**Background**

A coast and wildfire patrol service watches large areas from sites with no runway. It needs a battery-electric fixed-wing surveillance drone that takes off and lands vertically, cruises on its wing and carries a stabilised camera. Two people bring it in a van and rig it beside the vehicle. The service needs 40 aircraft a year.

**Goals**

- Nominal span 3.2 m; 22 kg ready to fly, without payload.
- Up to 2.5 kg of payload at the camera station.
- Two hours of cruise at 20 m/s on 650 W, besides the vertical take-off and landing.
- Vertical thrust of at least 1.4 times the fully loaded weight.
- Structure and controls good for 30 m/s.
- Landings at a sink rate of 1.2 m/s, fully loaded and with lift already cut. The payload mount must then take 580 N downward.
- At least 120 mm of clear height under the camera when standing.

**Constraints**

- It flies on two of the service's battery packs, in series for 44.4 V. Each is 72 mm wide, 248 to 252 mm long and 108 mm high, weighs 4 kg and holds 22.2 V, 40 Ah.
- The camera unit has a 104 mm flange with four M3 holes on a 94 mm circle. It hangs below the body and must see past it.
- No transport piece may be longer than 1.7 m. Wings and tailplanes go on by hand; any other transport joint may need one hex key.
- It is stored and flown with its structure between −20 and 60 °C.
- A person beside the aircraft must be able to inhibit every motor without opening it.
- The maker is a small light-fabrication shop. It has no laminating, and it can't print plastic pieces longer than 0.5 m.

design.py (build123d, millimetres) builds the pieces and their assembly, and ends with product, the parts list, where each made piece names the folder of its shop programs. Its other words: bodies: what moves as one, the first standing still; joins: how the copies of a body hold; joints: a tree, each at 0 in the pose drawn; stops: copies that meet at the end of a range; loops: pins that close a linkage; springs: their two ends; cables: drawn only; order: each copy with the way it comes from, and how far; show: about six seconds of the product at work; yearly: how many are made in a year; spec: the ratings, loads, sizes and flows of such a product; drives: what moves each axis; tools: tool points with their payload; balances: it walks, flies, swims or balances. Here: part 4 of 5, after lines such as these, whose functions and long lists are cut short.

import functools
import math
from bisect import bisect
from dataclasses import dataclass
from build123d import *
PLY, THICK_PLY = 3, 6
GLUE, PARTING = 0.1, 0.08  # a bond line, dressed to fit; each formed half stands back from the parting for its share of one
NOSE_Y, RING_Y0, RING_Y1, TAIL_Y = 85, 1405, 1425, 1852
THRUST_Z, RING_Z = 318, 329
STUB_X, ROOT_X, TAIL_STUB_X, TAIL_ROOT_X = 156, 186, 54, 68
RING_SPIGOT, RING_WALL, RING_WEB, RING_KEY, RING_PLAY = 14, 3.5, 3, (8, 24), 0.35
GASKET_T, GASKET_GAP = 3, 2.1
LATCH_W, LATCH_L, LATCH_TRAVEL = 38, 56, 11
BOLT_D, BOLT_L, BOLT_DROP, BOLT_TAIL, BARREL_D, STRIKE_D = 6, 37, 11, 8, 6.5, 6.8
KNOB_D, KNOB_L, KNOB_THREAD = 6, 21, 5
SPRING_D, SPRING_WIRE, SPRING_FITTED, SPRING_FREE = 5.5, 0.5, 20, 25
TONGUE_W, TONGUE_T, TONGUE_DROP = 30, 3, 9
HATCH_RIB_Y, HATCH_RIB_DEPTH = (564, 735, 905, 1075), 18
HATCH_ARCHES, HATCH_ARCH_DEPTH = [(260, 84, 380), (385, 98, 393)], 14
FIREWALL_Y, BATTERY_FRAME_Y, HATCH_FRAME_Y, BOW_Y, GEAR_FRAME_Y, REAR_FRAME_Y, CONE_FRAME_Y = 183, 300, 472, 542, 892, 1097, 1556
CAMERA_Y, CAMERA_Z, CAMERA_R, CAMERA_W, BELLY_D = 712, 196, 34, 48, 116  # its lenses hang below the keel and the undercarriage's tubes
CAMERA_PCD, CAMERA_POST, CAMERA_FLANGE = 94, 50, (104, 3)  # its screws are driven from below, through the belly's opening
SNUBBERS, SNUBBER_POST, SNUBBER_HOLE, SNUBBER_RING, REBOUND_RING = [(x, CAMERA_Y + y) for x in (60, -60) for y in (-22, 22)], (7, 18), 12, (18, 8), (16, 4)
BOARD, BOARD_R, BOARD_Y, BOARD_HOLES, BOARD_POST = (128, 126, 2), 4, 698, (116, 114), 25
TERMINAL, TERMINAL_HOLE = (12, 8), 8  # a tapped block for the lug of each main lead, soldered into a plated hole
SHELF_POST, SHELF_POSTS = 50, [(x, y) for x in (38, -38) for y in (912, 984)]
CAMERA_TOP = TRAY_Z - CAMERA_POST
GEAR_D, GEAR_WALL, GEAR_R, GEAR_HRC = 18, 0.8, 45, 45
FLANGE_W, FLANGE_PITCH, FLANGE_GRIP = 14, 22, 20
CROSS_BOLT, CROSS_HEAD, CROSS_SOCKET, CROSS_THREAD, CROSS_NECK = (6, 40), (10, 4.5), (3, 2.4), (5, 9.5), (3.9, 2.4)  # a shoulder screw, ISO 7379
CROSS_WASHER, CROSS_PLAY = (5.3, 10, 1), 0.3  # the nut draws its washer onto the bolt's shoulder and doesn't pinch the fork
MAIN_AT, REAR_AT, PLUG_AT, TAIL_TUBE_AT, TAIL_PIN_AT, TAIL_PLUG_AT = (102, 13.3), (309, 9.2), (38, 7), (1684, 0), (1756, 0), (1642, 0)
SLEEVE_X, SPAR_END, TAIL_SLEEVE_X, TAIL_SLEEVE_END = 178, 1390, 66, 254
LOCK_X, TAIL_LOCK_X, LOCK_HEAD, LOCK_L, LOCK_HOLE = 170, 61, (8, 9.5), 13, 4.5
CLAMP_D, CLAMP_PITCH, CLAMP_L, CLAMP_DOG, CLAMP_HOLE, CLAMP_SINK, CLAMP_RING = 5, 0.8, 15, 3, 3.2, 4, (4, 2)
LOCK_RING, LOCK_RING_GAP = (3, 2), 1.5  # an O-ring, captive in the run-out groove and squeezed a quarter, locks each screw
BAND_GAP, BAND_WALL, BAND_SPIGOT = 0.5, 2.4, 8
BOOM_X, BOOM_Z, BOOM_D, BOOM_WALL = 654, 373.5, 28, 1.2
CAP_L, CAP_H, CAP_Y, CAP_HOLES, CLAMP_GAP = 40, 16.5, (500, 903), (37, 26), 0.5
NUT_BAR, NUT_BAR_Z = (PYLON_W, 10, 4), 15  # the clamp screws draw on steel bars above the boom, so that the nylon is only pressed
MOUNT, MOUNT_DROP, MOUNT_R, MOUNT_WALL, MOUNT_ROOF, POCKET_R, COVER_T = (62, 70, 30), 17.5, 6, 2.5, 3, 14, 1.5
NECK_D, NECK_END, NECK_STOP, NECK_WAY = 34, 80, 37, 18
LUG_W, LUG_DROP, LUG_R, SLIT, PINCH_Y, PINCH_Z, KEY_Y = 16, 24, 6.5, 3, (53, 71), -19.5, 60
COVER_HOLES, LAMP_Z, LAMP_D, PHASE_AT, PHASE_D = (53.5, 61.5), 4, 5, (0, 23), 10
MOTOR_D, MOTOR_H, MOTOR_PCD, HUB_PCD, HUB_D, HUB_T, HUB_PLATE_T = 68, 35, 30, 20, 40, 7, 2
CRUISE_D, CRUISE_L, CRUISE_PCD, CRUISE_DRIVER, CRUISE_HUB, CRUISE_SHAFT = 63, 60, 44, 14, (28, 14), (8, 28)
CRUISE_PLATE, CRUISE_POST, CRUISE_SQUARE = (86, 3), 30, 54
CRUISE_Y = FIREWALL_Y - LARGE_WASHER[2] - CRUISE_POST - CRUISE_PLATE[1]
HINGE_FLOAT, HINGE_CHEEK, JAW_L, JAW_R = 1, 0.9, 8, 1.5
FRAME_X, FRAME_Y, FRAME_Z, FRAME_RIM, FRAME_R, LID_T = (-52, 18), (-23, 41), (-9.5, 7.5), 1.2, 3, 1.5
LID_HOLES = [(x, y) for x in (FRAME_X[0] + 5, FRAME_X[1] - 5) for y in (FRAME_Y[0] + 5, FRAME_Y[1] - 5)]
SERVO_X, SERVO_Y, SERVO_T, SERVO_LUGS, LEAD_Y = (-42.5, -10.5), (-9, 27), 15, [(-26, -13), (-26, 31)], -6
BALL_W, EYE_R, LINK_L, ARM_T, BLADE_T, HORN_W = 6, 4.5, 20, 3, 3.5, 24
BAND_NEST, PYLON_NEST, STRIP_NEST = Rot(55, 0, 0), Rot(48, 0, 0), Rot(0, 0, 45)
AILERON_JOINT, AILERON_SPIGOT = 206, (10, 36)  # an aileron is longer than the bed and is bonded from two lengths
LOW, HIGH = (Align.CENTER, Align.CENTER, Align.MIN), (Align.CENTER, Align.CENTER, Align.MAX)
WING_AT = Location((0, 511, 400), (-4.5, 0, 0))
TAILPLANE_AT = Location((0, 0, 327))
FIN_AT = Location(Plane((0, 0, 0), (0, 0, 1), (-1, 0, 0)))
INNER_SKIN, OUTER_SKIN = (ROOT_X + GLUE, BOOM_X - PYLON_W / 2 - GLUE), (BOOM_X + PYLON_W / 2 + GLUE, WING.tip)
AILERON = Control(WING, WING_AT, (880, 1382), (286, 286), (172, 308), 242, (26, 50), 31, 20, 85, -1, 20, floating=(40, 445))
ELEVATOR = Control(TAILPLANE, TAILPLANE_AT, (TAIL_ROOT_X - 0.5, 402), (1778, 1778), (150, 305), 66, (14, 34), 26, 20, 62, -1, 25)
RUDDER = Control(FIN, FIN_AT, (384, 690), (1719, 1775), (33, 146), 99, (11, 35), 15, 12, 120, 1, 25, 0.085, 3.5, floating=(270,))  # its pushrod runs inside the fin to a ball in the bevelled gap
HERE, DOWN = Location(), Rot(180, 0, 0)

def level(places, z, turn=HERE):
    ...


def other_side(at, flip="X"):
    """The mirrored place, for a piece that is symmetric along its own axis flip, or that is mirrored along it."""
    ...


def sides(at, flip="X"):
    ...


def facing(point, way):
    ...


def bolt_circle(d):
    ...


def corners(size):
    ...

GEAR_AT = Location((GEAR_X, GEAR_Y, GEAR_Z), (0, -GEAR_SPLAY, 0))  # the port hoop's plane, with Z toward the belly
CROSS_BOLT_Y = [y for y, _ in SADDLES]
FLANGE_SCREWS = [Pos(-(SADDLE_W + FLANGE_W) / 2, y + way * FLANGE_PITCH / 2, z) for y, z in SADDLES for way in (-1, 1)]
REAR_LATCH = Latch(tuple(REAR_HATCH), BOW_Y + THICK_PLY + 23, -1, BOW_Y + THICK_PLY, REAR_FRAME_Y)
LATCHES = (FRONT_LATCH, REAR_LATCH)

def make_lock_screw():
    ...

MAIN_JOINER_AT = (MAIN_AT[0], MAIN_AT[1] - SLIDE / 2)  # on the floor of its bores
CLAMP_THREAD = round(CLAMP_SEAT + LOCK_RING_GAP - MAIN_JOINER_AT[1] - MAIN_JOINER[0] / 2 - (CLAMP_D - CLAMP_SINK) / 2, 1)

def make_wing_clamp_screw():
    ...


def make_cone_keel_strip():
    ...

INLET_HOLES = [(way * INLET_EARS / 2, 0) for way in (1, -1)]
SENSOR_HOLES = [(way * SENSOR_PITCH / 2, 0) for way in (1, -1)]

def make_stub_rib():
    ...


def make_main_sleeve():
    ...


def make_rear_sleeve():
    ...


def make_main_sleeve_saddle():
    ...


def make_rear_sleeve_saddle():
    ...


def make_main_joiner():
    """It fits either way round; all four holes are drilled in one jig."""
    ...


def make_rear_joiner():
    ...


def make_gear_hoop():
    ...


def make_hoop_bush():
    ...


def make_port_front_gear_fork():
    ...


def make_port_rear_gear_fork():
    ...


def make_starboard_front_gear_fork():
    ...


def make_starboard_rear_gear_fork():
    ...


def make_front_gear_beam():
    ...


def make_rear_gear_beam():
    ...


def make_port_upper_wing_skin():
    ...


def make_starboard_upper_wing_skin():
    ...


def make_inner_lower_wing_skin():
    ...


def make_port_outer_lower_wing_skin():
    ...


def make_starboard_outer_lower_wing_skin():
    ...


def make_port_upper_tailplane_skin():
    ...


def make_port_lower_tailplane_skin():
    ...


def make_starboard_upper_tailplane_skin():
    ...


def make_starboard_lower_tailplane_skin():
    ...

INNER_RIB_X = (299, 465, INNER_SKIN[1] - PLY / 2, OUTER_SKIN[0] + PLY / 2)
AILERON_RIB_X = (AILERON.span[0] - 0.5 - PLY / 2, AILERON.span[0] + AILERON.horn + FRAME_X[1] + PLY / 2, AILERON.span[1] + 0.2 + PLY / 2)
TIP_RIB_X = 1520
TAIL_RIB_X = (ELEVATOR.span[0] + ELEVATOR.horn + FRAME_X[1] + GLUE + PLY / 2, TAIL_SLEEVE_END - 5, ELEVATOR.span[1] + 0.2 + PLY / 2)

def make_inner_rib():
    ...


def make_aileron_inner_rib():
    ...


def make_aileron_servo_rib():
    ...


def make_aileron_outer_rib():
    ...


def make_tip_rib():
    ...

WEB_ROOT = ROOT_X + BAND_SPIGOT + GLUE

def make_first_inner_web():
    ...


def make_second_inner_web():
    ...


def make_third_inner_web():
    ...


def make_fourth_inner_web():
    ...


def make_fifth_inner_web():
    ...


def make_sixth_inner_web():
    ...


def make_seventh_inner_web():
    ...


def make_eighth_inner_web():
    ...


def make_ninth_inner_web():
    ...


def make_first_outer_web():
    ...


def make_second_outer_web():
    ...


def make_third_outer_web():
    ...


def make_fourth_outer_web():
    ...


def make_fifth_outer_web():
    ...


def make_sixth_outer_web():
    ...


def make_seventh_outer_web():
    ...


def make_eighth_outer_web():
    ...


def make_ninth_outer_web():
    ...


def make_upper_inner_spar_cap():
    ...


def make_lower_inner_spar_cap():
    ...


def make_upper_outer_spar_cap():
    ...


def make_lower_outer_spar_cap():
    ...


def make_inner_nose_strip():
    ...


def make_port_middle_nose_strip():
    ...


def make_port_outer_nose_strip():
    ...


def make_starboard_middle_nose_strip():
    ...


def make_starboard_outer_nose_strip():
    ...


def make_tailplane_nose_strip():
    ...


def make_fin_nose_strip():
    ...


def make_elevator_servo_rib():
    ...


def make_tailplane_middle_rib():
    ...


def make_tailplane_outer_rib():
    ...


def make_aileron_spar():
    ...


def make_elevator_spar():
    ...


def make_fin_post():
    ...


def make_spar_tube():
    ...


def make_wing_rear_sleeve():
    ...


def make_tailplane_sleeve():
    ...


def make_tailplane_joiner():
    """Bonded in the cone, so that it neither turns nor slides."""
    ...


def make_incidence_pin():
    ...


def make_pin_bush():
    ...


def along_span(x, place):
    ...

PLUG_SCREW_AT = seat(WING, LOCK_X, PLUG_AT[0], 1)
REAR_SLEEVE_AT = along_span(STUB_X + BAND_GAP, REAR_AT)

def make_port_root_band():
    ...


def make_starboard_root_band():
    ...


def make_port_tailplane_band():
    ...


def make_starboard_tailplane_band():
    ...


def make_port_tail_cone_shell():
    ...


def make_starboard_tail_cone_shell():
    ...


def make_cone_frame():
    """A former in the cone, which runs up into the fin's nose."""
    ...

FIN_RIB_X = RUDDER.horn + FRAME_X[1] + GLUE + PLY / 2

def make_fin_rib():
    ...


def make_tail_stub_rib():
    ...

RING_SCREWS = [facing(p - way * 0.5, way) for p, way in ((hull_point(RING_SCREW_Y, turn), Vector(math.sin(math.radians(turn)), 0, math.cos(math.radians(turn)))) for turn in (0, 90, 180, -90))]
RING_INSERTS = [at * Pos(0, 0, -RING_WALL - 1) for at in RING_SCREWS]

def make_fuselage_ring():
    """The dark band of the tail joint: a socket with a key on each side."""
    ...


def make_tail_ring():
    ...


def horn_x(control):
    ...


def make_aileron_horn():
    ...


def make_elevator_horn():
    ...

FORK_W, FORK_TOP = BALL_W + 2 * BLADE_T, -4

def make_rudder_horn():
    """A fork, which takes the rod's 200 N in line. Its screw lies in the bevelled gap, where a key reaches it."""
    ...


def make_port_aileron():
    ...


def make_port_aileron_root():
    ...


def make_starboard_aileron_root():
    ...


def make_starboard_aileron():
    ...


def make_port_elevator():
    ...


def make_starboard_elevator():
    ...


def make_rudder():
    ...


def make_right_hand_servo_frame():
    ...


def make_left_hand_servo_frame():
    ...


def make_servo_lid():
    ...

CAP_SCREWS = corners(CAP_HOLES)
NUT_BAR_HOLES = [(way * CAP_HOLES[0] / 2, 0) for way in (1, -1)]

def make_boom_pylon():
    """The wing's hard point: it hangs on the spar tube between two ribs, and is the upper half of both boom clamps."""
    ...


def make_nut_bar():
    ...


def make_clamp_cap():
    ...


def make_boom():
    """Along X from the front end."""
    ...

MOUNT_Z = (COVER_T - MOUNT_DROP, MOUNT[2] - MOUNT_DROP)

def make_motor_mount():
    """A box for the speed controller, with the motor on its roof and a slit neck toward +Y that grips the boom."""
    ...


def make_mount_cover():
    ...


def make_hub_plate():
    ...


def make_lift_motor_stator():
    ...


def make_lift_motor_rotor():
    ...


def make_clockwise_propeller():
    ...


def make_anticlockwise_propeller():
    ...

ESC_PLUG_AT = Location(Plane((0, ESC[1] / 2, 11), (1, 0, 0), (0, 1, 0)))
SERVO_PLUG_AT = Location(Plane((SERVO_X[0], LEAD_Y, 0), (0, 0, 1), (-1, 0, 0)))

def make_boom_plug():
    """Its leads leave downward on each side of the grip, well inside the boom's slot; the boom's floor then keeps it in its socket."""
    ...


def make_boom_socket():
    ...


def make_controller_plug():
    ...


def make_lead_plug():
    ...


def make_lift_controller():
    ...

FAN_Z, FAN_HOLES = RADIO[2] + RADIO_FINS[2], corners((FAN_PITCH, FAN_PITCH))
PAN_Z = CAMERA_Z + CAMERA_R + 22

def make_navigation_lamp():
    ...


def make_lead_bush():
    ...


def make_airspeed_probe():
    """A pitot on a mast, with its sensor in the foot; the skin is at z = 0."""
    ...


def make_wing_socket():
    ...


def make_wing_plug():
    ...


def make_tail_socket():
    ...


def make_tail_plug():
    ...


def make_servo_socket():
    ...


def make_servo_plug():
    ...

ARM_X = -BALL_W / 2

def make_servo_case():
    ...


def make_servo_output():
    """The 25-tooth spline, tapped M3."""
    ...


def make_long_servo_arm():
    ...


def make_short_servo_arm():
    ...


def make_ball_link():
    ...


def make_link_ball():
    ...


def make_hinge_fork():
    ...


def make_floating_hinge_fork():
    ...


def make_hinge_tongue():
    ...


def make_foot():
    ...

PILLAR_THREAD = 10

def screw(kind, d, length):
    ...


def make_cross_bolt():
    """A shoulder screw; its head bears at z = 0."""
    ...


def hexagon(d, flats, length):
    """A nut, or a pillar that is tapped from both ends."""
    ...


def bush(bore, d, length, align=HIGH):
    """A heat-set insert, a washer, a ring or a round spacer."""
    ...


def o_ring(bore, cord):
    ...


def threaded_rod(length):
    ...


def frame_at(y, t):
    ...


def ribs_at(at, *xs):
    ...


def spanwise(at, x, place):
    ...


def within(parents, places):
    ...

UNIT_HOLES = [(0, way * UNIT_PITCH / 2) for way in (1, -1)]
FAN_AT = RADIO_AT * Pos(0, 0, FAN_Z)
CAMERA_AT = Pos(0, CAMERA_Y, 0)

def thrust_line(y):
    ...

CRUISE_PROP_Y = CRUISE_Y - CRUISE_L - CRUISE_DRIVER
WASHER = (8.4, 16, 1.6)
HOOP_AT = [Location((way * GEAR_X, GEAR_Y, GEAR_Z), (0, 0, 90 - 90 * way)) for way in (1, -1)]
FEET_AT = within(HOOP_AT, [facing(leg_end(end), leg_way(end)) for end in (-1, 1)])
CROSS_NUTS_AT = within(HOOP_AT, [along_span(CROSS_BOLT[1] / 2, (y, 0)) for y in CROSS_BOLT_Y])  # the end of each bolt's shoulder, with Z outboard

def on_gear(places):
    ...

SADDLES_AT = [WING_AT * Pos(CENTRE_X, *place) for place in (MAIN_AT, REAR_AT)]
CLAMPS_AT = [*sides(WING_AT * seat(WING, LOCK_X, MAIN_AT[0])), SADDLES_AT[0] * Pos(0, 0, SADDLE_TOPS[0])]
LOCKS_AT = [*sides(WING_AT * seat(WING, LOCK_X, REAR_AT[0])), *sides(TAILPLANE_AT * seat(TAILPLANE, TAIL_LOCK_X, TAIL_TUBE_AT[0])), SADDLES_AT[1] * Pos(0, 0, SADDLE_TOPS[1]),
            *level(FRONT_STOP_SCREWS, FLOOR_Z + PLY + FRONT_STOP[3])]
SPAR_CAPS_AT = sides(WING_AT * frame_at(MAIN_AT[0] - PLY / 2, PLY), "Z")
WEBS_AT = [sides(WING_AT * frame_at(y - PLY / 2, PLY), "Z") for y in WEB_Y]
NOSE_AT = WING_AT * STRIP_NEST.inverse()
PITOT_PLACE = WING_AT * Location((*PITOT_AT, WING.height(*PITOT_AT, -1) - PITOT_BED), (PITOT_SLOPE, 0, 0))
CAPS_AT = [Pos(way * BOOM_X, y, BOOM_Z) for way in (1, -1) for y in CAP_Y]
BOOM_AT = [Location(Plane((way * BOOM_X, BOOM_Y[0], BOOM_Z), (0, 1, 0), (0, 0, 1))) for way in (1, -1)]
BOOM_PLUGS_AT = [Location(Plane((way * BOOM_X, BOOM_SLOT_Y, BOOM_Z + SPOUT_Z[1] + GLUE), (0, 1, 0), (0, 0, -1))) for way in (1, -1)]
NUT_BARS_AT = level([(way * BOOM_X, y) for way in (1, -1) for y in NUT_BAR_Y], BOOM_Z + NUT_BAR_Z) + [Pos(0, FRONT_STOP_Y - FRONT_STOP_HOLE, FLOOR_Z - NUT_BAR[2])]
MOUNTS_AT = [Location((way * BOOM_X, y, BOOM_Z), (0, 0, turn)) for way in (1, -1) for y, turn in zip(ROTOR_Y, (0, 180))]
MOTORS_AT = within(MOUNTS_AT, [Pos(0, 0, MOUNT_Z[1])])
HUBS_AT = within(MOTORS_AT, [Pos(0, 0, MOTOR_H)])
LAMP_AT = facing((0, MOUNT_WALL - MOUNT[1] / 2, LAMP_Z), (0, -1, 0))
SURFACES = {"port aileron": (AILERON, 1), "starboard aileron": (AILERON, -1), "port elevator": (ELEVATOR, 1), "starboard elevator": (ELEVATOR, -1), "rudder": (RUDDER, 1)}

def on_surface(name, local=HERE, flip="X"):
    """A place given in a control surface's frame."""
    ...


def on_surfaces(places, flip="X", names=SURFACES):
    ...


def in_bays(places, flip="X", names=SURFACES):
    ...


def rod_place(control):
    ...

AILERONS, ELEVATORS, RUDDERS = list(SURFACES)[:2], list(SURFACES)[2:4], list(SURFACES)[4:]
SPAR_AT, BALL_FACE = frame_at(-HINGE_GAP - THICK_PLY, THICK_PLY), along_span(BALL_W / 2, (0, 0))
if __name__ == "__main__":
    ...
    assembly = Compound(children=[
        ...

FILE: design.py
        thrust_line(CRUISE_PROP_Y - CRUISE_HUB[1]) * bush(*WASHER, LOW),  # Propeller washer-1
        thrust_line(CRUISE_PROP_Y - CRUISE_HUB[1] - WASHER[2]) * hexagon(8, 13, 9.2),  # Propeller nut-1

        *[at * make_gear_hoop() for at in HOOP_AT],  # Gear hoop
        *[at * make_hoop_bush() for at in within(HOOP_AT, [Pos(0, y, 0) for y in CROSS_BOLT_Y])],  # Hoop bush
        *[at * make_foot() for at in FEET_AT],  # Foot
        GEAR_AT * make_port_front_gear_fork(),  # Port front gear fork-1
        GEAR_AT * make_port_rear_gear_fork(),  # Port rear gear fork-1
        other_side(GEAR_AT) * make_starboard_front_gear_fork(),  # Starboard front gear fork-1
        other_side(GEAR_AT) * make_starboard_rear_gear_fork(),  # Starboard rear gear fork-1
        HERE * make_front_gear_beam(),  # Front gear beam-1
        HERE * make_rear_gear_beam(),  # Rear gear beam-1
        *[at * bush(4, 5, 8) for at in on_gear([screw_at * Pos(0, 0, FLANGE_GRIP) for screw_at in FLANGE_SCREWS])],  # Gear insert
        *[at * screw("button", 4, FLANGE_GRIP) for at in on_gear([screw_at * DOWN for screw_at in FLANGE_SCREWS])],  # Gear screw
        *[at * Pos(0, 0, -CROSS_BOLT[1]) * DOWN * make_cross_bolt() for at in CROSS_NUTS_AT],  # Cross bolt
        *[at * bush(*CROSS_WASHER, LOW) for at in CROSS_NUTS_AT],  # Cross bolt washer
        *[at * Pos(0, 0, CROSS_WASHER[2]) * hexagon(5, 8, 6.2) for at in CROSS_NUTS_AT],  # Cross bolt nut

        *[at * make_stub_rib() for at in ribs_at(WING_AT, STUB_X - THICK_PLY / 2)],  # Stub rib
        WING_AT * Pos(0, *MAIN_AT) * make_main_sleeve(),  # Main sleeve-1
        WING_AT * Pos(0, *REAR_AT) * make_rear_sleeve(),  # Rear sleeve-1
        SADDLES_AT[0] * make_main_sleeve_saddle(),  # Main sleeve saddle-1
        SADDLES_AT[1] * make_rear_sleeve_saddle(),  # Rear sleeve saddle-1
        WING_AT * Pos(0, *MAIN_JOINER_AT) * make_main_joiner(),  # Main joiner-1
        WING_AT * Pos(0, *REAR_AT) * make_rear_joiner(),  # Rear joiner-1
        *[at * make_wing_socket() for at in sides(WING_AT * along_span(STUB_X, PLUG_AT))],  # Wing socket
        *[at * make_wing_plug() for at in sides(WING_AT * along_span(STUB_X + BAND_GAP, PLUG_AT))],  # Wing plug
        *[at * bush(3, 4, 4) for at in sides(WING_AT * PLUG_SCREW_AT)],  # Plug insert
        *[at * screw("button", 3, 8) for at in sides(WING_AT * PLUG_SCREW_AT)],  # Plug screw
        *[at * bush(CLAMP_D, CLAMP_D + 1, 6) for at in CLAMPS_AT],  # Wing clamp insert
        *[at * Pos(0, 0, LOCK_RING_GAP / 2) * o_ring(*CLAMP_RING) for at in CLAMPS_AT],  # Wing clamp ring
        *[at * Pos(0, 0, LOCK_RING_GAP) * make_wing_clamp_screw() for at in CLAMPS_AT],  # Wing clamp screw
        *[at * bush(4, 5, 4) for at in LOCKS_AT[:2]],  # Rear lock insert
        *[at * bush(4, 5, 6) for at in LOCKS_AT[2:4]],  # Tailplane lock insert
        LOCKS_AT[4] * bush(4, 5, 4),  # Saddle insert-1
        *[at * Pos(0, 0, LOCK_RING_GAP / 2) * o_ring(*LOCK_RING) for at in LOCKS_AT],  # Lock ring
        *[at * Pos(0, 0, LOCK_RING_GAP) * make_lock_screw() for at in LOCKS_AT],  # Lock screw
        WING_AT * BAND_NEST.inverse() * make_port_root_band(),  # Port root band-1
        other_side(WING_AT * BAND_NEST.inverse()) * make_starboard_root_band(),  # Starboard root band-1
        WING_AT * make_port_upper_wing_skin(),  # Port upper wing skin-1
        WING_AT * make_starboard_upper_wing_skin(),  # Starboard upper wing skin-1
        *[WING_AT * Pos(x, 0, 0) * make_inner_lower_wing_skin() for x in (0, -sum(INNER_SKIN))],  # Inner lower wing skin
        WING_AT * make_port_outer_lower_wing_skin(),  # Port outer lower wing skin-1
        WING_AT * make_starboard_outer_lower_wing_skin(),  # Starboard outer lower wing skin-1
        *[at * make_spar_tube() for at in spanwise(WING_AT, (SLEEVE_X + SPAR_END) / 2, MAIN_AT)],  # Spar tube
        *[at * make_wing_rear_sleeve() for at in sides(WING_AT * REAR_SLEEVE_AT)],  # Wing rear sleeve
        *[at * make_inner_rib() for at in ribs_at(WING_AT, *INNER_RIB_X)],  # Inner rib
        *[at * make_aileron_inner_rib() for at in ribs_at(WING_AT, AILERON_RIB_X[0])],  # Aileron inner rib
        *[at * make_aileron_servo_rib() for at in ribs_at(WING_AT, AILERON_RIB_X[1])],  # Aileron servo rib
        *[at * make_aileron_outer_rib() for at in ribs_at(WING_AT, AILERON_RIB_X[2])],  # Aileron outer rib
        *[at * make_tip_rib() for at in ribs_at(WING_AT, TIP_RIB_X)],  # Tip rib
        *[at * make_first_inner_web() for at in WEBS_AT[0]],  # First inner web
        *[at * make_second_inner_web() for at in WEBS_AT[1]],  # Second inner web
        *[at * make_third_inner_web() for at in WEBS_AT[2]],  # Third inner web
        *[at * make_fourth_inner_web() for at in WEBS_AT[3]],  # Fourth inner web
        *[at * make_fifth_inner_web() for at in WEBS_AT[4]],  # Fifth inner web
        *[at * make_sixth_inner_web() for at in WEBS_AT[5]],  # Sixth inner web
        *[at * make_seventh_inner_web() for at in WEBS_AT[6]],  # Seventh inner web
        *[at * make_eighth_inner_web() for at in WEBS_AT[7]],  # Eighth inner web
        *[at * make_ninth_inner_web() for at in WEBS_AT[8]],  # Ninth inner web
        *[at * make_first_outer_web() for at in WEBS_AT[0]],  # First outer web
        *[at * make_second_outer_web() for at in WEBS_AT[1]],  # Second outer web
        *[at * make_third_outer_web() for at in WEBS_AT[2]],  # Third outer web
        *[at * make_fourth_outer_web() for at in WEBS_AT[3]],  # Fourth outer web
        *[at * make_fifth_outer_web() for at in WEBS_AT[4]],  # Fifth outer web
        *[at * make_sixth_outer_web() for at in WEBS_AT[5]],  # Sixth outer web
        *[at * make_seventh_outer_web() for at in WEBS_AT[6]],  # Seventh outer web
        *[at * make_eighth_outer_web() for at in WEBS_AT[7]],  # Eighth outer web
        *[at * make_ninth_outer_web() for at in WEBS_AT[8]],  # Ninth outer web
        *[at * make_upper_inner_spar_cap() for at in SPAR_CAPS_AT],  # Upper inner spar cap
        *[at * make_lower_inner_spar_cap() for at in SPAR_CAPS_AT],  # Lower inner spar cap
        *[at * make_upper_outer_spar_cap() for at in SPAR_CAPS_AT],  # Upper outer spar cap
        *[at * make_lower_outer_spar_cap() for at in SPAR_CAPS_AT],  # Lower outer spar cap
        *[Pos(x, 0, 0) * NOSE_AT * make_inner_nose_strip() for x in (0, -WEB_ROOT - INNER_SKIN[1])],  # Inner nose strip
        NOSE_AT * make_port_middle_nose_strip(),  # Port middle nose strip-1
        other_side(NOSE_AT) * make_starboard_middle_nose_strip(),  # Starboard middle nose strip-1
        NOSE_AT * make_port_outer_nose_strip(),  # Port outer nose strip-1
        other_side(NOSE_AT) * make_starboard_outer_nose_strip(),  # Starboard outer nose strip-1
        *[on_surface(name, SPAR_AT, "Z") * make_aileron_spar() for name in AILERONS],  # Aileron spar
        PITOT_PLACE * make_airspeed_probe(),  # Airspeed probe-1

        *[Pos(way * BOOM_X, 0, 0) * PYLON_NEST.inverse() * make_boom_pylon() for way in (1, -1)],  # Boom pylon
        *[at * make_nut_bar() for at in NUT_BARS_AT],  # Nut bar
        *[at * make_boom_socket() for at in BOOM_PLUGS_AT],  # Boom socket
        *[at * make_boom_plug() for at in BOOM_PLUGS_AT],  # Boom plug
        *[at * make_clamp_cap() for at in CAPS_AT],  # Clamp cap
        *[at * screw("cap", 4, 35) for at in within(CAPS_AT, level(CAP_SCREWS, -CAP_H, DOWN))],  # Clamp screw
        *[at * make_boom() for at in BOOM_AT],  # Boom
        *[at * make_motor_mount() for at in MOUNTS_AT],  # Motor mount
        *[at * screw("cap", 4, 16) for at in within(MOUNTS_AT, [along_span(LUG_W / 2, (y, PINCH_Z)) for y in PINCH_Y])],  # Pinch screw
        *[at * Pos(0, KEY_Y, NECK_D / 2) * screw("button", 3, 6) for at in MOUNTS_AT],  # Key screw
        *[at * Pos(0, 0, MOUNT_Z[0] - COVER_T / 2) * make_mount_cover() for at in MOUNTS_AT],  # Mount cover
        *[at * screw("button", 3, 8) for at in within(MOUNTS_AT, level(corners(COVER_HOLES), MOUNT_Z[0] - COVER_T, DOWN))],  # Cover screw
        *[at * Pos(0, 0, MOUNT_Z[0]) * make_lift_controller() for at in MOUNTS_AT],  # Lift controller
        *[at * Pos(0, 0, MOUNT_Z[0]) * ESC_PLUG_AT * make_controller_plug() for at in MOUNTS_AT],  # Controller plug
        *[at * screw("button", 3, 6) for at in within(MOUNTS_AT, level(UNIT_HOLES, MOUNT_Z[0] - COVER_T, DOWN))],  # Lift controller screw
        *[at * LAMP_AT * make_navigation_lamp() for at in MOUNTS_AT],  # Navigation lamp
        *[at * Pos(*PHASE_AT, -MOUNT_ROOF) * make_lead_bush() for at in MOTORS_AT],  # Lead bush
        *[at * make_lift_motor_stator() for at in MOTORS_AT],  # Lift motor stator
        *[at * make_lift_motor_rotor() for at in MOTORS_AT],  # Lift motor rotor
        *[at * make_anticlockwise_propeller() for at in HUBS_AT[::3]],  # Anticlockwise propeller
        *[at * make_clockwise_propeller() for at in HUBS_AT[1:3]],  # Clockwise propeller
        *[at * Pos(0, 0, HUB_T + HUB_PLATE_T / 2) * make_hub_plate() for at in HUBS_AT],  # Hub plate
        *[at * screw("cap", 3, 14) for at in within(HUBS_AT, level(bolt_circle(HUB_PCD), HUB_T + HUB_PLATE_T))],  # Hub screw

        HERE * make_fuselage_ring(),  # Fuselage ring-1
        HERE * make_tail_ring(),  # Tail ring-1
        *[at * bush(4, 5, 4) for at in RING_INSERTS],  # Ring insert
        *[at * screw("button", 4, 10) for at in RING_SCREWS],  # Ring screw
        facing((0, RING_Y0 + RING_WEB, RING_Z), (0, 1, 0)) * make_tail_socket(),  # Tail socket-1
        facing((0, RING_Y0 + RING_WEB + GLUE, RING_Z), (0, 1, 0)) * make_tail_plug(),  # Tail plug-1
        HERE * make_port_tail_cone_shell(),  # Port tail cone shell-1
        HERE * make_starboard_tail_cone_shell(),  # Starboard tail cone shell-1
        frame_at(CONE_FRAME_Y, PLY) * make_cone_frame(),  # Cone frame-1
        HERE * make_cone_keel_strip(),  # Cone keel strip-1
        FIN_AT * make_fin_nose_strip(),  # Fin nose strip-1
        on_surface("rudder", SPAR_AT) * make_fin_post(),  # Fin post-1
        on_surface("rudder", Location(Plane.YZ.offset(FIN_RIB_X))) * make_fin_rib(),  # Fin rib-1
        *[at * make_tail_stub_rib() for at in ribs_at(TAILPLANE_AT, TAIL_STUB_X - PLY / 2)],  # Tail stub rib
        TAILPLANE_AT * Pos(0, *TAIL_TUBE_AT) * make_tailplane_joiner(),  # Tailplane joiner-1
        TAILPLANE_AT * Pos(0, *TAIL_PIN_AT) * make_incidence_pin(),  # Incidence pin-1
        *[at * make_pin_bush() for at in sides(TAILPLANE_AT * along_span(TAIL_STUB_X + BAND_GAP, TAIL_PIN_AT))],  # Pin bush
        *[at * make_servo_socket() for at in sides(TAILPLANE_AT * along_span(TAIL_STUB_X, TAIL_PLUG_AT))],  # Servo socket
        *[at * make_servo_plug() for at in sides(TAILPLANE_AT * along_span(TAIL_STUB_X + BAND_GAP, TAIL_PLUG_AT))],  # Servo plug
        TAILPLANE_AT * make_port_tailplane_band(),  # Port tailplane band-1
        TAILPLANE_AT * make_starboard_tailplane_band(),  # Starboard tailplane band-1
        TAILPLANE_AT * make_port_upper_tailplane_skin(),  # Port upper tailplane skin-1
        TAILPLANE_AT * make_port_lower_tailplane_skin(),  # Port lower tailplane skin-1
        TAILPLANE_AT * make_starboard_upper_tailplane_skin(),  # Starboard upper tailplane skin-1
        TAILPLANE_AT * make_starboard_lower_tailplane_skin(),  # Starboard lower tailplane skin-1
        *[at * make_tailplane_sleeve() for at in spanwise(TAILPLANE_AT, (TAIL_SLEEVE_X + TAIL_SLEEVE_END) / 2, TAIL_TUBE_AT)],  # Tailplane sleeve
        *[at * make_elevator_servo_rib() for at in ribs_at(TAILPLANE_AT, TAIL_RIB_X[0])],  # Elevator servo rib
        *[at * make_tailplane_middle_rib() for at in ribs_at(TAILPLANE_AT, TAIL_RIB_X[1])],  # Tailplane middle rib
        *[at * make_tailplane_outer_rib() for at in ribs_at(TAILPLANE_AT, TAIL_RIB_X[2])],  # Tailplane outer rib
        *[at * STRIP_NEST.inverse() * make_tailplane_nose_strip() for at in sides(TAILPLANE_AT, "Z")],  # Tailplane nose strip
        *[on_surface(name, SPAR_AT, "Z") * make_elevator_spar() for name in ELEVATORS],  # Elevator spar

        on_surface("port aileron") * make_port_aileron(),  # Port aileron-1
        on_surface("starboard aileron") * make_starboard_aileron(),  # Starboard aileron-1
        on_surface("port aileron") * make_port_aileron_root(),  # Port aileron root-1
        on_surface("starboard aileron") * make_starboard_aileron_root(),  # Starboard aileron root-1
        on_surface("port elevator") * make_port_elevator(),  # Port elevator-1
        on_surface("starboard elevator") * make_starboard_elevator(),  # Starboard elevator-1
        on_surface("rudder") * make_rudder(),  # Rudder-1
        *[on_surface(name, Pos(horn_x(AILERON), 0, 0)) * make_aileron_horn() for name in AILERONS],  # Aileron horn
        *[on_surface(name, Pos(horn_x(ELEVATOR), 0, 0)) * make_elevator_horn() for name in ELEVATORS],  # Elevator horn
        on_surface("rudder", Pos(horn_x(RUDDER), 0, 0)) * make_rudder_horn(),  # Rudder horn-1
        *[at * make_hinge_fork() for at in on_surfaces(lambda c: c.leaves_at(c.hinges))],  # Hinge fork
        *[at * make_hinge_tongue() for at in on_surfaces(lambda c: c.leaves_at(c.hinges))],  # Hinge tongue
        *[at * make_floating_hinge_fork() for at in on_surfaces(lambda c: c.leaves_at(c.floating))],  # Floating hinge fork
        *[at * make_hinge_tongue() for at in on_surfaces(lambda c: c.leaves_at(c.floating))],  # Floating hinge tongue
        *[at * make_right_hand_servo_frame() for at in in_bays([HERE])[::2]],  # Right hand servo frame
        *[at * make_left_hand_servo_frame() for at in in_bays([HERE])[1::2]],  # Left hand servo frame
        *[at * make_servo_case() for at in in_bays([HERE], "Z")],  # Servo case
        *[at * make_servo_output() for at in in_bays([HERE], "Z")],  # Servo output
        *[at * make_lead_plug() for at in in_bays([SERVO_PLUG_AT]) + [CAMERA_AT * Pos(0, 0, CAMERA_TOP)]],  # Lead plug
        *[at * screw("pan", 2.2, 6.5) for at in in_bays(level(SERVO_LUGS, -1, DOWN))],  # Servo screw
        *[at * make_servo_lid() for at in in_bays([Pos(0, 0, FRAME_Z[0] + LID_T / 2)], "Z")],  # Servo lid

        *[at * screw("pan", 2.2, 6.5) for at in in_bays(level(LID_HOLES, FRAME_Z[0], DOWN))],  # Lid screw
        *[at * make_long_servo_arm() for at in on_surfaces(lambda c: [Pos(c.bay.position)], "Y", AILERONS + ELEVATORS)],  # Long servo arm
        on_surface("rudder", Pos(RUDDER.bay.position)) * make_short_servo_arm(),  # Short servo arm-1
        *[at * screw("button", 3, 6) for at in in_bays([along_span(ARM_X, (0, 0))])],  # Arm screw
        *[at * make_ball_link() for at in on_surfaces(lambda c: c.pins)],  # Ball link
        *[at * hexagon(3, 5.5, 2.4) for at in on_surfaces(lambda c: [pin * facing((0, LINK_L, 0), (0, 1, 0)) for pin in c.pins])],  # Rod nut
        *[at * make_link_ball() for at in on_surfaces(lambda c: c.pins)],  # Link ball
        *[at * screw("cap", 3, 10) for at in on_surfaces(lambda c: [c.pins[0] * BALL_FACE])],  # Arm ball screw
        *[at * screw("cap", 3, 14) for at in on_surfaces(lambda c: [c.pins[1] * BALL_FACE], names=AILERONS + ELEVATORS)],  # Horn ball screw
        on_surface("rudder", RUDDER.pins[1] * along_span(FORK_W / 2, (0, 0))) * screw("cap", 3, 20),  # Rudder ball screw-1
        *[at * hexagon(3, 5.5, 4) for at in on_surfaces(lambda c: [c.pins[1] * facing((-BALL_W / 2 - BLADE_T, 0, 0), (-1, 0, 0))])],  # Horn nut
        *[at * threaded_rod(AILERON.rod) for at in on_surfaces(rod_place, names=AILERONS)],  # Aileron pushrod
        *[at * threaded_rod(ELEVATOR.rod) for at in on_surfaces(rod_place, names=ELEVATORS)],  # Elevator pushrod
        *[at * threaded_rod(RUDDER.rod) for at in on_surfaces(rod_place, names=RUDDERS)],  # Rudder pushrod
    ])


# ======== The product

def copies(name, *numbers):
    return [f"{name}-{k}" for k in numbers or (1,)]


def batch(name, size, k=1):
    """The k-th run of so many copies."""
    return copies(name, *range(size * (k - 1) + 1, size * k + 1))


def world(at, *point):
    return [round(v, 3) for v in (at * Pos(*point or (0, 0, 0))).position]


def toward(at, *way):
    return [round(v, 5) for v in ((at * Pos(*way)).position - at.position).normalized()]


def thread(d, start, end, male=False):
    return {"male": male, "d": d, "pitch": {3: 0.5, 4: 0.7, 5: 0.8, 6: 1, 8: 1.25}[d], "from": list(start), "to": list(end)}


def tapped(d, places, z0, z1):
    return [thread(d, (x, y, z0), (x, y, z1)) for x, y in places]


def unit(name, grams, material, finish, threads=(), **more):
    return {"bought": name, "grams": grams, "material": material, "finish": finish, **({"threads": list(threads)} if threads else {}), **more}


def pillar(d, length, grams):
    return unit(f"aluminium pillar M{d} x {length}, tapped {PILLAR_THREAD} deep at both ends", grams, "aluminium", "aluminium", tapped(d, [(0, 0)], 0, PILLAR_THREAD) + tapped(d, [(0, 0)], length, length - PILLAR_THREAD))


def handed(*names):
    return [f"{side} {name}" for name in names for side in ("Port", "Starboard")]


GREY, DARK, BLACK, ANODISED, ALLOY = "#c3c7cb paint", "#26282b plastic", "black plastic", "#1b1c1e anodised", "aluminium 6061-T6"
PLACES = ("First", "Second", "Third", "Fourth", "Fifth", "Sixth", "Seventh", "Eighth", "Ninth")
WEBS, HATCH_RIBS = [f"{place} {panel} web" for panel in ("inner", "outer") for place in PLACES], [f"{place} hatch rib" for place in PLACES[:len(HATCH_RIB_Y)]]
SPAR_CAPS = [f"{side} {panel} spar cap" for side in ("Upper", "Lower") for panel in ("inner", "outer")]
KEEL_STRIPS, CROWN_STRIPS = [f"{place} keel strip" for place in ("Front", "Middle", "Rear", "Tail")], [f"{place} crown strip" for place in ("Front", "Middle", "Tail")]
RIMS, ARCHES = [f"{place} hatch rim" for place in ("Front", "Middle", "Rear")], [f"{place} hatch arch" for place in PLACES[:len(HATCH_ARCHES)]]
MADE = [
    ("PC", GREY, [*handed("fuselage shell", "tail cone shell", "upper wing skin", "outer lower wing skin", "upper tailplane skin", "lower tailplane skin"), "Inner lower wing skin", "Front hatch", "Rear hatch"]),
    ("plywood", "plywood", ["Firewall", "Battery frame", "Hatch frame", "Hatch bow", "Gear frame", "Rear frame", "Battery stop", "Longeron", "Battery floor", "Deck", "Antenna shelf", "Stub rib",
                            "Inner rib", "Aileron inner rib", "Aileron servo rib", "Aileron outer rib", "Tip rib", "Aileron spar", "Cone frame", "Fin post", "Fin rib", "Tail stub rib",
                            "Elevator servo rib", "Tailplane middle rib", "Tailplane outer rib", "Elevator spar", *WEBS, *SPAR_CAPS, "Hatch stringer", *HATCH_RIBS]),
    ("PA12", GREY, [*handed("aileron", "aileron root", "elevator"), "Rudder"]),
    ("PA12", DARK, [*handed("root band", "tailplane band"), "Front gear beam", "Rear gear beam", "Front latch body", "Rear latch body", "Front hatch tongue", "Rear hatch tongue", "Boom pylon",
                    "Fuselage ring", "Tail ring", "Aileron horn", "Elevator horn", "Rudder horn", "Right hand servo frame", "Left hand servo frame", "Main sleeve saddle", "Rear sleeve saddle"]),
    ("PA12", "#c3c7cb plastic", [*RIMS, *KEEL_STRIPS, *CROWN_STRIPS, "Cone keel strip", "Inner nose strip", *handed("middle nose strip", "outer nose strip"), "Tailplane nose strip", "Fin nose strip"]),
    ("ABS", DARK, ["Servo lid"]),
    (ALLOY, "aluminium", ["Payload plate", "Autopilot tray", "Main sleeve", "Rear sleeve", "Spar tube", "Wing rear sleeve", "Tailplane sleeve", "Front battery stop"]),
    ("aluminium 7075-T6", "aluminium", ["Main joiner", "Rear joiner", "Tailplane joiner"]),
    ("aluminium 7075-T6", ANODISED, ["Boom"]),
    (ALLOY, ANODISED, ["Motor mount", "Mount cover", "Clamp cap", "Hub plate", "Cruise motor plate", *handed("front gear fork", "rear gear fork")]),
    ("alloy steel 42CrMo4", "#3c3f43 paint", ["Gear hoop"]),
    ("steel C45", "#26282b paint", ["Nut bar"]),
    ("stainless steel 303", "blackened steel", ["Latch knob", "Lock screw", "Wing clamp screw"]),
    ("stainless steel 303", "stainless steel", ["Latch bolt", "Incidence pin"]),
    ("stainless steel 304", "stainless steel", ["Latch spring"]),
    ("brass C360", "brass", ["Pin bush"]),
    ("FR4", "green plastic", ["Power board"]),
    ("ABS", DARK, ARCHES),
    ("alloy steel 42CrMo4", "#3c3f43 paint", ["Hoop bush"]),
]
PIECES = {name: {"folder": name.lower().replace(" ", "_"), "material": material, "finish": finish} for material, finish, names in MADE for name in names}
PIECES["Latch knob"]["threads"] = [thread(3, (0, 0, -1), (0, 0, -KNOB_THREAD), True)]
PIECES["Latch bolt"]["threads"] = [thread(3, (BOLT_D / 2, 0, BOLT_TAIL), (-BOLT_D / 2, 0, BOLT_TAIL))]
PIECES["Nut bar"]["threads"] = tapped(4, NUT_BAR_HOLES, 0, NUT_BAR[2])
PIECES["Lock screw"]["threads"] = [thread(4, (0, 0, -1.4), (0, 0, -LOCK_L), True)]
PIECES["Wing clamp screw"]["threads"] = [thread(CLAMP_D, (0, 0, -2 * CLAMP_PITCH), (0, 0, -CLAMP_THREAD), True)]
PIECES["Cruise motor plate"]["threads"] = tapped(3, SENSOR_HOLES, -CRUISE_PLATE[1] / 2, CRUISE_PLATE[1] / 2)

STANDARD = {"ISO7380 M3x6": ["Lift controller screw", "Arm screw", "Key screw", "Sensor screw"], "ISO7380 M3x8": ["Post screw", "Avionics screw", "Camera screw", "Payload screw", "Cover screw", "Plug screw"],
            "ISO7380 M3x12": ["Cruise controller screw", "Socket screw"], "ISO7380 M3x16": ["Fan screw"], "ISO7380 M4x10": ["Ring screw", "Snubber screw"], "ISO7380 M4x16": ["Firewall screw"],
            f"ISO7380 M4x{FLANGE_GRIP}": ["Gear screw"], "ISO7089 M5": ["Cross bolt washer"],
            "ISO4762 M3x10": ["Arm ball screw"], "ISO4762 M3x14": ["Hub screw", "Horn ball screw"], "ISO4762 M3x20": ["Rudder ball screw"], "ISO4762 M4x8": ["Motor screw"], "ISO4762 M4x10": ["Cruise plate screw"],
            "ISO4762 M4x16": ["Pinch screw"], "ISO4762 M4x35": ["Clamp screw"], "ISO4762 M6x10": ["Lug screw"], "TAPPING 2.2x6.5": ["Servo screw", "Lid screw"], "ISO4032 M3": ["Rod nut"], "ISO10511 M3": ["Horn nut"],
            "ISO7040 M5": ["Cross bolt nut"], "ISO7040 M8": ["Propeller nut"], "ISO7089 M8": ["Propeller washer"],
            f"ORING {LOCK_RING[0]}x{LOCK_RING[1]}": ["Lock ring"], f"ORING {CLAMP_RING[0]}x{CLAMP_RING[1]}": ["Wing clamp ring"],
            "INSERT M3x4": ["Plug insert"], "INSERT M4x4": ["Rear lock insert", "Ring insert", "Saddle insert"], "INSERT M4x6": ["Tailplane lock insert"], "INSERT M4x8": ["Gear insert"], "INSERT M5x6": ["Wing clamp insert"],
            f"ROD M3x{AILERON.rod}": ["Aileron pushrod"], f"ROD M3x{ELEVATOR.rod}": ["Elevator pushrod"], f"ROD M3x{RUDDER.rod}": ["Rudder pushrod"]}
PIECES |= {name: {"bought": size, **({"finish": "blackened steel"} if size.startswith(("ISO", "TAP")) else {})} for size, names in STANDARD.items() for name in names}

LIFT_MOTOR, CRUISE_MOTOR = "brushless outrunner motor 6220, 120 rpm/V, 44 V 2.2 kW peak, leads through the base", "brushless outrunner motor 6360, 140 rpm/V, 44 V 2.6 kW peak, with two drive pins"
SERVO, CAMERA, LINK, HINGE = "digital wing servo 7.4 V 2 N m, 25-tooth spline", "camera gimbal with brushless pan and tilt servo motors, 12 V 8 W", "ball link M3", "pinned flap hinge 36 x 11, nylon"
CONTROLLER = unit("brushless speed controller 12S 80 A, with current limit, angle sensor input for propeller parking, and 5 V lamp output", 75, "aluminium", ANODISED, tapped(3, UNIT_HOLES, 0, 7))
FAN_UNIT, PENNY = "axial fan 40 x 40 x 10 with brushless motor, 12 V 1 W, 11 m3/h", unit("large washer M4, 16 x 1.2, zinc steel", 1.8, "mild steel", "zinc steel")
FLOATING_HINGE = f"{HINGE}, wide jaw with {2 * HINGE_FLOAT} mm of end float"
GASKET = f"soft self-adhesive EPDM foam sealing tape, {GASKET_T} thick"
ARM = [thread(3, (ARM_X, 0, -length), (ARM_X - ARM_T, 0, -length)) for length in (AILERON.arm, RUDDER.arm)]
PIECES |= {
    "Lift motor stator": unit(LIFT_MOTOR, 275, "aluminium", ANODISED, tapped(4, bolt_circle(MOTOR_PCD), 0, 6.5)),
    "Lift motor rotor": unit(LIFT_MOTOR, 155, "aluminium", ANODISED, tapped(3, bolt_circle(HUB_PCD), MOTOR_H, MOTOR_H - 5.5)),
    "Cruise motor stator": unit(CRUISE_MOTOR, 420, "aluminium", ANODISED, tapped(4, bolt_circle(CRUISE_PCD), 0, 6.5)),
    "Cruise motor rotor": unit(CRUISE_MOTOR, 260, "aluminium", ANODISED, [thread(8, (0, 0, CRUISE_L + CRUISE_DRIVER + CRUISE_SHAFT[1]), (0, 0, CRUISE_L + CRUISE_DRIVER + 10), True)]),
    "Anticlockwise propeller": unit("carbon propeller 26 x 8.5, anticlockwise", 75, "carbon fibre", "#1c1e21 plastic"),
    "Clockwise propeller": unit("carbon propeller 26 x 8.5, clockwise", 75, "carbon fibre", "#1c1e21 plastic"),
    "Cruise propeller": unit("electric propeller 23 x 13 for two drive pins, glass-filled nylon", 130, "PA6-GF30", "#b4d2d2 plastic"),
    "Lift controller": CONTROLLER, "Cruise controller": CONTROLLER,
    "Servo case": unit(SERVO, 37, "aluminium", ANODISED),
    "Servo output": unit(SERVO, 3, "steel", "steel", [thread(3, (ARM_X - 2, 0, 0), (ARM_X - 8, 0, 0))]),
    "Long servo arm": unit("servo arm, 25-tooth spline, 20 long, M3", 2, "aluminium", ANODISED, ARM[:1]),
    "Short servo arm": unit(f"servo arm, 25-tooth spline, {RUDDER.arm} long, M3", 1.5, "aluminium", ANODISED, ARM[1:]),
    "Ball link": unit(LINK, 0.6, "PA6", BLACK, [thread(3, (0, LINK_L, 0), (0, LINK_L - 11, 0))]),
    "Link ball": unit(LINK, 0.8, "brass", "brass"),
    "Hinge fork": unit(HINGE, 0.5, "PA6", DARK), "Hinge tongue": unit(HINGE, 0.5, "PA6", DARK),
    "Floating hinge fork": unit(FLOATING_HINGE, 0.5, "PA6", DARK), "Floating hinge tongue": unit(FLOATING_HINGE, 0.5, "PA6", DARK),
    "Camera base": unit(CAMERA, 120, "aluminium", DARK),
    "Camera yoke": unit(CAMERA, 130, "aluminium", DARK), "Camera ball": unit(CAMERA, 200, "aluminium", DARK),
    "Autopilot": unit("autopilot 5 V 3 W, three inertial units, with carrier", 75, "aluminium", DARK, tapped(3, UNIT_HOLES, 0, 7)),
    "Radio": unit("data and video radio 2.4 GHz with antennas, 12 V 8 W, in a finned case with a fan outlet", 110, "aluminium", DARK, tapped(3, UNIT_HOLES, 0, 7) + tapped(3, FAN_HOLES, FAN_Z, FAN_Z - 8)),
    "Fan frame": unit(FAN_UNIT, 10, "PBT-GF30", BLACK), "Fan rotor": unit(FAN_UNIT, 7, "PBT-GF30", BLACK),
    "Angle sensor": unit("on-axis magnetic angle sensor, 12 bit, 5 V", 5, "PA6", BLACK), "Sensor magnet": unit("diametrically magnetised disc magnet 6 x 2.5", 0.5, "steel", "steel"),
    "Satellite receiver": unit("RTK satellite receiver with compass, 5 V 1 W", 50, "ABS", BLACK, tapped(3, UNIT_HOLES, 0, 7)),
    "Airspeed probe": unit("pitot probe with airspeed sensor, 5 V", 20, "aluminium", ANODISED),
    "Safety switch": unit("sealed, lit safety push switch 12 mm", 8, "ABS", BLACK),
    "Lead bush": unit("ribbed rubber cable bush 10 x 8 x 3", 0.2, "rubber", "black rubber"),
    "Navigation lamp": unit("navigation lamp 5 V 0.3 W", 1, "PC", "clear"),
    "Battery": unit("lithium-ion battery pack 6S 22.2 V 40 Ah, with 200 A slow fuse, protection and thermistor", 4000, "lithium cells", "#2f4f7f plastic"),
    "Battery strap": unit("hook-and-loop battery strap 25 x 600", 12, "fabric", "black fabric"),
    # Soft silicone mounts: the autopilot rings at 25 Hz and the camera at 30, under the rotors' 63 Hz in hover
    "Damper": unit("push-in silicone damping ball 12 x 10, 5 N/mm", 1.2, "silicone", "#5b8fc7 rubber"),
    "Autopilot damper": unit("push-in silicone damping ball 12 x 10, 0.8 N/mm", 0.9, "silicone", "#5b8fc7 rubber"),
    "Snubber ring": unit("rubber buffer ring 18 x 7 x 8, 40 Shore A", 2, "rubber", "black rubber"), "Rebound ring": unit("rubber buffer ring 16 x 7 x 4, 40 Shore A", 0.8, "rubber", "black rubber"),
    "Snubber post": unit("aluminium round spacer M4 x 18, threaded, outside 7", 1.3, "aluminium", "aluminium", tapped(4, [(0, 0)], 0, -SNUBBER_POST[1])),
    "Snubber washer": PENNY, "Firewall washer": PENNY, "Firewall sleeve": unit("aluminium round spacer M4 x 6, plain, outside 8", 0.6, "aluminium", "aluminium"),
    "Battery pad": unit("firm self-adhesive EPDM foam strip 16 x 8", 2.5, "foam", "black foam"),
    "Board terminal": unit("solder-in screw terminal M6, 12 x 12 x 8, tinned brass, 250 A", 8, "brass", "tin", tapped(6, [(0, 0)], TERMINAL[1], -BOARD[2])),
    "Cable lug": unit("bare ring terminal 16 mm2, M6", 4.9, "copper", "tin"), "Lug washer": unit("conical spring washer M6, 12 x 1.5 flattened", 0.9, "spring steel", "zinc steel"),
    "Front hatch gasket": unit(GASKET, 2, "foam", "black foam"), "Rear hatch gasket": unit(GASKET, 2, "foam", "black foam"),
    "Battery socket": unit("keyed anti-spark socket QS10, 2 poles of 200 A, 300 A peak", 28, "PA6", BLACK, tapped(3, INLET_HOLES, -THICK_PLY, -THICK_PLY - 6)),
    "Battery plug": unit("keyed anti-spark plug QS10, 2 poles of 200 A, 300 A peak", 24, "PA6", BLACK),
    "Boom socket": unit("keyed flat socket, 4 poles of 60 A and 4 signal poles", 14, "PA6", BLACK), "Boom plug": unit("keyed flat plug with a middle grip and rear leads, 4 poles of 60 A and 4 signal poles", 14, "PA6", BLACK),
    "Controller plug": unit("keyed flat plug, 2 poles of 60 A and 2 signal poles", 4, "PA6", BLACK), "Lead plug": unit("keyed, latching lead plug, 4 poles of 3 A", 0.5, "PA6", BLACK),
    "Board post": pillar(3, BOARD_POST, 1.4), "Shelf post": pillar(3, SHELF_POST, 3.2), "Camera post": pillar(3, CAMERA_POST, 3.2), "Cruise post": pillar(4, CRUISE_POST, 2.8),
    "Cross bolt": unit(f"shoulder screw {CROSS_BOLT[0]} x {CROSS_BOLT[1]}, M{CROSS_THREAD[0]}, ISO 7379, 12.9", 12.6, "alloy steel 12.9", "blackened steel",
                       [thread(CROSS_THREAD[0], (0, 0, -CROSS_BOLT[1] - CROSS_NECK[1]), (0, 0, -CROSS_BOLT[1] - CROSS_THREAD[1]), True)]),
    "Foot": unit(f"ribbed, domed tube plug for {GEAR_D} x {GEAR_WALL} tube", 5, "rubber", "black rubber"),
    "Wing socket": unit("keyed round socket 26 mm, 4 floating poles of 60 A and 8 of 3 A", 24, "PA6", BLACK), "Wing plug": unit("keyed round plug 26 mm, 4 floating poles of 60 A and 8 of 3 A", 24, "PA6", BLACK),
    "Tail socket": unit("keyed round socket 16 mm, 9 floating poles of 5 A and 3 of 1 A", 8, "PA6", BLACK), "Tail plug": unit("keyed round plug 16 mm, 9 floating poles of 5 A and 3 of 1 A", 8, "PA6", BLACK),
    "Servo socket": unit("keyed round socket 12 mm, 3 floating poles of 5 A", 4, "PA6", BLACK), "Servo plug": unit("keyed round plug 12 mm, 3 floating poles of 5 A", 4, "PA6", BLACK),
}

BODIES, JOINS, JOINTS, LOOPS, DRIVES, SPRINGS, STOPS = {"frame": []}, [], [], [], [], [], []
X, Y, Z, MINUS_X, MINUS_Y, MINUS_Z = [1, 0, 0], [0, 1, 0], [0, 0, 1], [-1, 0, 0], [0, -1, 0], [0, 0, -1]


def join(kind, firsts, seconds):
    JOINS.extend([a, b, kind] for a in firsts for b in seconds)


def each(*names):
    return [f"{name}-1" for name in names]


def hinge(name, members, at, axis, on="frame", **more):
    BODIES[name] = members
    JOINTS.append({"name": name, "type": "hinge", "on": on, "moves": name, "at": at, "axis": axis, **more})


def drive(joint, by, rated, peak, speed):
    DRIVES.append({"joint": joint, "by": by, "rated": rated, "peak": peak, "speed": speed})


def put(members, way, travel=30, **more):
    return {"put": members, "from": way, "travel": travel, **more}


def first(*members):
    return {"put": list(members)}


def group(name, steps, way, travel):
    """Built aside, then put in as one."""
    return [{"group": name, "steps": steps}, put([f"@{name}"], way, travel)]


# ---- Rotors
ROTORS = ["port front rotor", "port rear rotor", "starboard front rotor", "starboard rear rotor"]
PROPELLERS = ["Anticlockwise propeller-1", "Clockwise propeller-1", "Clockwise propeller-2", "Anticlockwise propeller-2"]
for k, name in enumerate(ROTORS, 1):
    hinge(name, [f"Lift motor rotor-{k}", PROPELLERS[k - 1], f"Hub plate-{k}", *batch("Hub screw", 4, k)], world(MOTORS_AT[k - 1]), Z)
    drive(name, [f"Lift motor stator-{k}", f"Lift motor rotor-{k}"], 2.5, 3.8, 4800 * 6)
hinge("cruise propeller", each("Cruise motor rotor", "Sensor magnet", "Cruise propeller", "Propeller washer", "Propeller nut"), [0, CRUISE_Y, THRUST_Z], MINUS_Y)
drive("cruise propeller", each("Cruise motor stator", "Cruise motor rotor"), 2.2, 3.8, 5600 * 6)
join("glue", each("Sensor magnet"), each("Cruise motor rotor"))
hinge("radio fan", each("Fan rotor"), world(FAN_AT), Z)
drive("radio fan", each("Fan frame", "Fan rotor"), 0.0005, 0.001, 6000 * 6)

# ---- Camera
hinge("camera pan", each("Camera yoke"), [0, CAMERA_Y, PAN_Z], Z, range=[-160, 160])
hinge("camera tilt", each("Camera ball"), [0, CAMERA_Y, CAMERA_Z], X, "camera pan", range=[-45, 135])
drive("camera pan", each("Camera base", "Camera yoke"), 0.15, 0.3, 120)
drive("camera tilt", each("Camera yoke", "Camera ball"), 0.1, 0.2, 120)


# ---- Control surfaces: servo, arm, pushrod and horn are a four-bar linkage
@dataclass
class Linkage:
    """The copies that work one control surface."""
    name: str
    k: int
    horn: str
    frame: str
    arm: str
    rod: str
    hinges: range
    floating: range = range(0)

    def __post_init__(self):
        self.control, self.surface = SURFACES[self.name][0], f"{self.name.capitalize()}-1"
        self.roots = each(f"{self.name.capitalize()} root") * (self.control is AILERON)
        self.horn_screw = "Rudder ball screw-1" if self.control is RUDDER else f"Horn ball screw-{self.k}"
        self.forks, self.tongues = (copies(f"Hinge {leaf}", *self.hinges) + [f"Floating hinge {leaf}-{n}" for n in self.floating] for leaf in ("fork", "tongue"))
        self.links, self.balls, self.nuts = (batch(name, 2, self.k) for name in ("Ball link", "Link ball", "Rod nut"))
        self.along, self.up = toward(on_surface(self.name, flip="Y"), 1, 0, 0), toward(on_surface(self.name), 0, 0, 1)
        self.rod_way = toward(on_surface(self.name, self.control.pins[0]), 0, 1, 0)
        self.aft, self.out = toward(on_surface(self.name), 0, 1, 0), toward(on_surface(self.name, self.control.bay), 0, 0, -1)

    def own(self, *names):
        return [f"{name}-{self.k}" for name in names]

    def servo(self):
        return [first(*self.own("Servo case", "Servo output")), put([self.arm], self.along, 10), put(self.own("Arm screw"), self.along, 10), put(self.own("Lead plug"), [-v for v in self.along], 10)]

    def bay(self):
        return [first(self.frame), *group(f"{self.name} servo", self.servo(), self.out, 40), put(batch("Servo screw", 2, self.k), self.out)]

    def lid(self):
        return [put(self.own("Servo lid"), self.out), put(batch("Lid screw", 4, self.k), self.out)]

    def pushrod(self):
        way = self.rod_way
        return [first(self.links[0], self.balls[0]), put([self.rod], way, 15), put(self.nuts, way, self.control.rod), put([self.links[1], self.balls[1]], way, 15)]

    def arm_screw(self):
        return put(self.own("Arm ball screw"), self.along, 16)

    def horn_screws(self):
        return [put([self.horn_screw], self.along, 22), put(self.own("Horn nut"), [-v for v in self.along], 8)]

    def with_horn(self, way, travel):
        return group(self.name, [first(self.surface), *[put([root], [-v for v in self.along], 15) for root in self.roots], put([self.horn], [-v for v in self.up], 40)], way, travel)

    def hang(self):
        return [put([fork, tongue], toward(on_surface(self.name, leaf), 0, 0, 1), 12) for fork, tongue, leaf in zip(self.forks, self.tongues, self.control.leaves)]

    def outside(self):
        """Servo, surface and pushrod go onto a closed panel."""
        return [*group(f"{self.name} bay", self.bay(), self.out, 40), *self.lid(), *self.with_horn(self.aft, 130), *self.hang(),
                *group(f"{self.name} pushrod", self.pushrod(), self.along, 15), self.arm_screw(), *self.horn_screws()]


LINKAGES = [Linkage("port aileron", 1, "Aileron horn-1", "Right hand servo frame-1", "Long servo arm-1", "Aileron pushrod-1", range(1, 3), range(1, 3)),
            Linkage("starboard aileron", 2, "Aileron horn-2", "Left hand servo frame-1", "Long servo arm-2", "Aileron pushrod-2", range(3, 5), range(3, 5)),
            Linkage("port elevator", 3, "Elevator horn-1", "Right hand servo frame-2", "Long servo arm-3", "Elevator pushrod-1", range(5, 7)),
            Linkage("starboard elevator", 4, "Elevator horn-2", "Left hand servo frame-2", "Long servo arm-4", "Elevator pushrod-2", range(7, 9)),
            Linkage("rudder", 5, "Rudder horn-1", "Right hand servo frame-3", "Short servo arm-1", "Rudder pushrod-1", range(9, 11), range(5, 6))]
for link in LINKAGES:
    control, arm, rod = link.control, f"{link.name} servo", f"{link.name} pushrod"
    axis, gain = toward(on_surface(link.name), 1, 0, 0), control.lever / control.arm
    hinge(link.name, [link.surface, *link.roots, link.horn, *link.tongues, link.balls[1], link.horn_screw, *link.own("Horn nut")], world(on_surface(link.name, control.leaves[0])), axis, range=[-control.throw, control.throw])
    hinge(arm, [link.arm, link.balls[0], *link.own("Servo output", "Arm screw", "Arm ball screw")], world(on_surface(link.name, control.bay)), axis)
    hinge(rod, [link.rod, *link.links, *link.nuts], world(on_surface(link.name, control.pins[0])), axis, arm)
    LOOPS.append({"between": [rod, link.name], "at": world(on_surface(link.name, control.pins[1])), "axis": axis})
    drive(link.name, link.own("Servo case", "Servo output"), round(0.7 * gain, 1), round(2 * gain, 1), round(400 / gain))
    join("glue", [link.horn, *link.roots], [link.surface])
    join("press", link.own("Lead plug"), link.own("Servo case"))
    for tongue, x in zip(link.tongues, control.hinges + control.floating):
        join("glue", [tongue], link.roots if link.roots and x < AILERON_JOINT else [link.surface])

# ---- Hatches
HATCH_STEPS, STRINGERS = [], batch("Hatch stringer", 2)
join("glue", STRINGERS + each(*HATCH_RIBS), each("Rear hatch"))
join("glue", each(*HATCH_RIBS), STRINGERS)
join("glue", each(HATCH_RIBS[0]), each("Rear latch body"))
join("glue", each(HATCH_RIBS[-1]), each("Rear hatch tongue"))
join("glue", each(*ARCHES), each("Front hatch"))
for k, (end, latch, strike) in enumerate(zip(("Front", "Rear"), LATCHES, ("Hatch frame-1", "Hatch bow-1")), 1):
    name, cover, body, tongue, way = f"{end.lower()} latch", f"{end} hatch-1", f"{end} latch body-1", f"{end} hatch tongue-1", [0, latch.way, 0]
    BODIES[name] = [f"Latch bolt-{k}", f"Latch knob-{k}"]
    JOINTS.append({"name": name, "type": "slide", "on": "frame", "moves": name, "at": world(latch.bolt_at), "axis": [0, -latch.way, 0], "range": [0, LATCH_TRAVEL]})
    STOPS += [{"joint": name, "at": at, "between": [f"Latch knob-{k}", body]} for at in (0, LATCH_TRAVEL)]
    SPRINGS.append({"copy": f"Latch spring-{k}", "from": ["frame", world(latch.bolt_at, 0, 0, -SPRING_FITTED)], "to": [name, world(latch.bolt_at)]})
    join("glue", [body, tongue], [cover])
    ribs = [put(each(*HATCH_RIBS), MINUS_Z), put(STRINGERS, MINUS_Z, 50)] if latch is REAR_LATCH else [put(each(*ARCHES), MINUS_Z)]
    HATCH_STEPS += [{"group": f"{end.lower()} hatch", "steps": [first(body), put([f"Latch spring-{k}"], way, 60), put([f"Latch bolt-{k}"], way, 40), put([f"Latch knob-{k}"], Z), put([cover], Z, 40), put([tongue], MINUS_Z), *ribs]},
                    {"put": [f"@{end.lower()} hatch"], "turn": {"at": [0, latch.hook, latch.tongue_z + TONGUE_DROP], "axis": [latch.way, 0, 0], "angle": 12}, "path": [[0, 12 * latch.way, 3], [0, 0, 80]],
                     "aside": {copy: [0, -latch.way * LATCH_TRAVEL, 0] for copy in BODIES[name]}}]

# ---- Fuselage
SHELLS, LONGERONS, SLEEVES = each(*handed("fuselage shell")), batch("Longeron", 2), each("Main sleeve", "Rear sleeve")
BAY_FRAMES = each("Battery frame", "Hatch frame", "Gear frame")
join("glue", SHELLS[:1], SHELLS[1:])
join("glue", [*BAY_FRAMES, *each("Firewall", "Hatch bow", "Rear frame", "Fuselage ring")], SHELLS)
join("glue", each(*RIMS, *KEEL_STRIPS, *CROWN_STRIPS), SHELLS)
join("glue", each(*RIMS[1:]), LONGERONS)
join("glue", each(RIMS[0]), each("Firewall", "Hatch frame", "Front hatch gasket"))
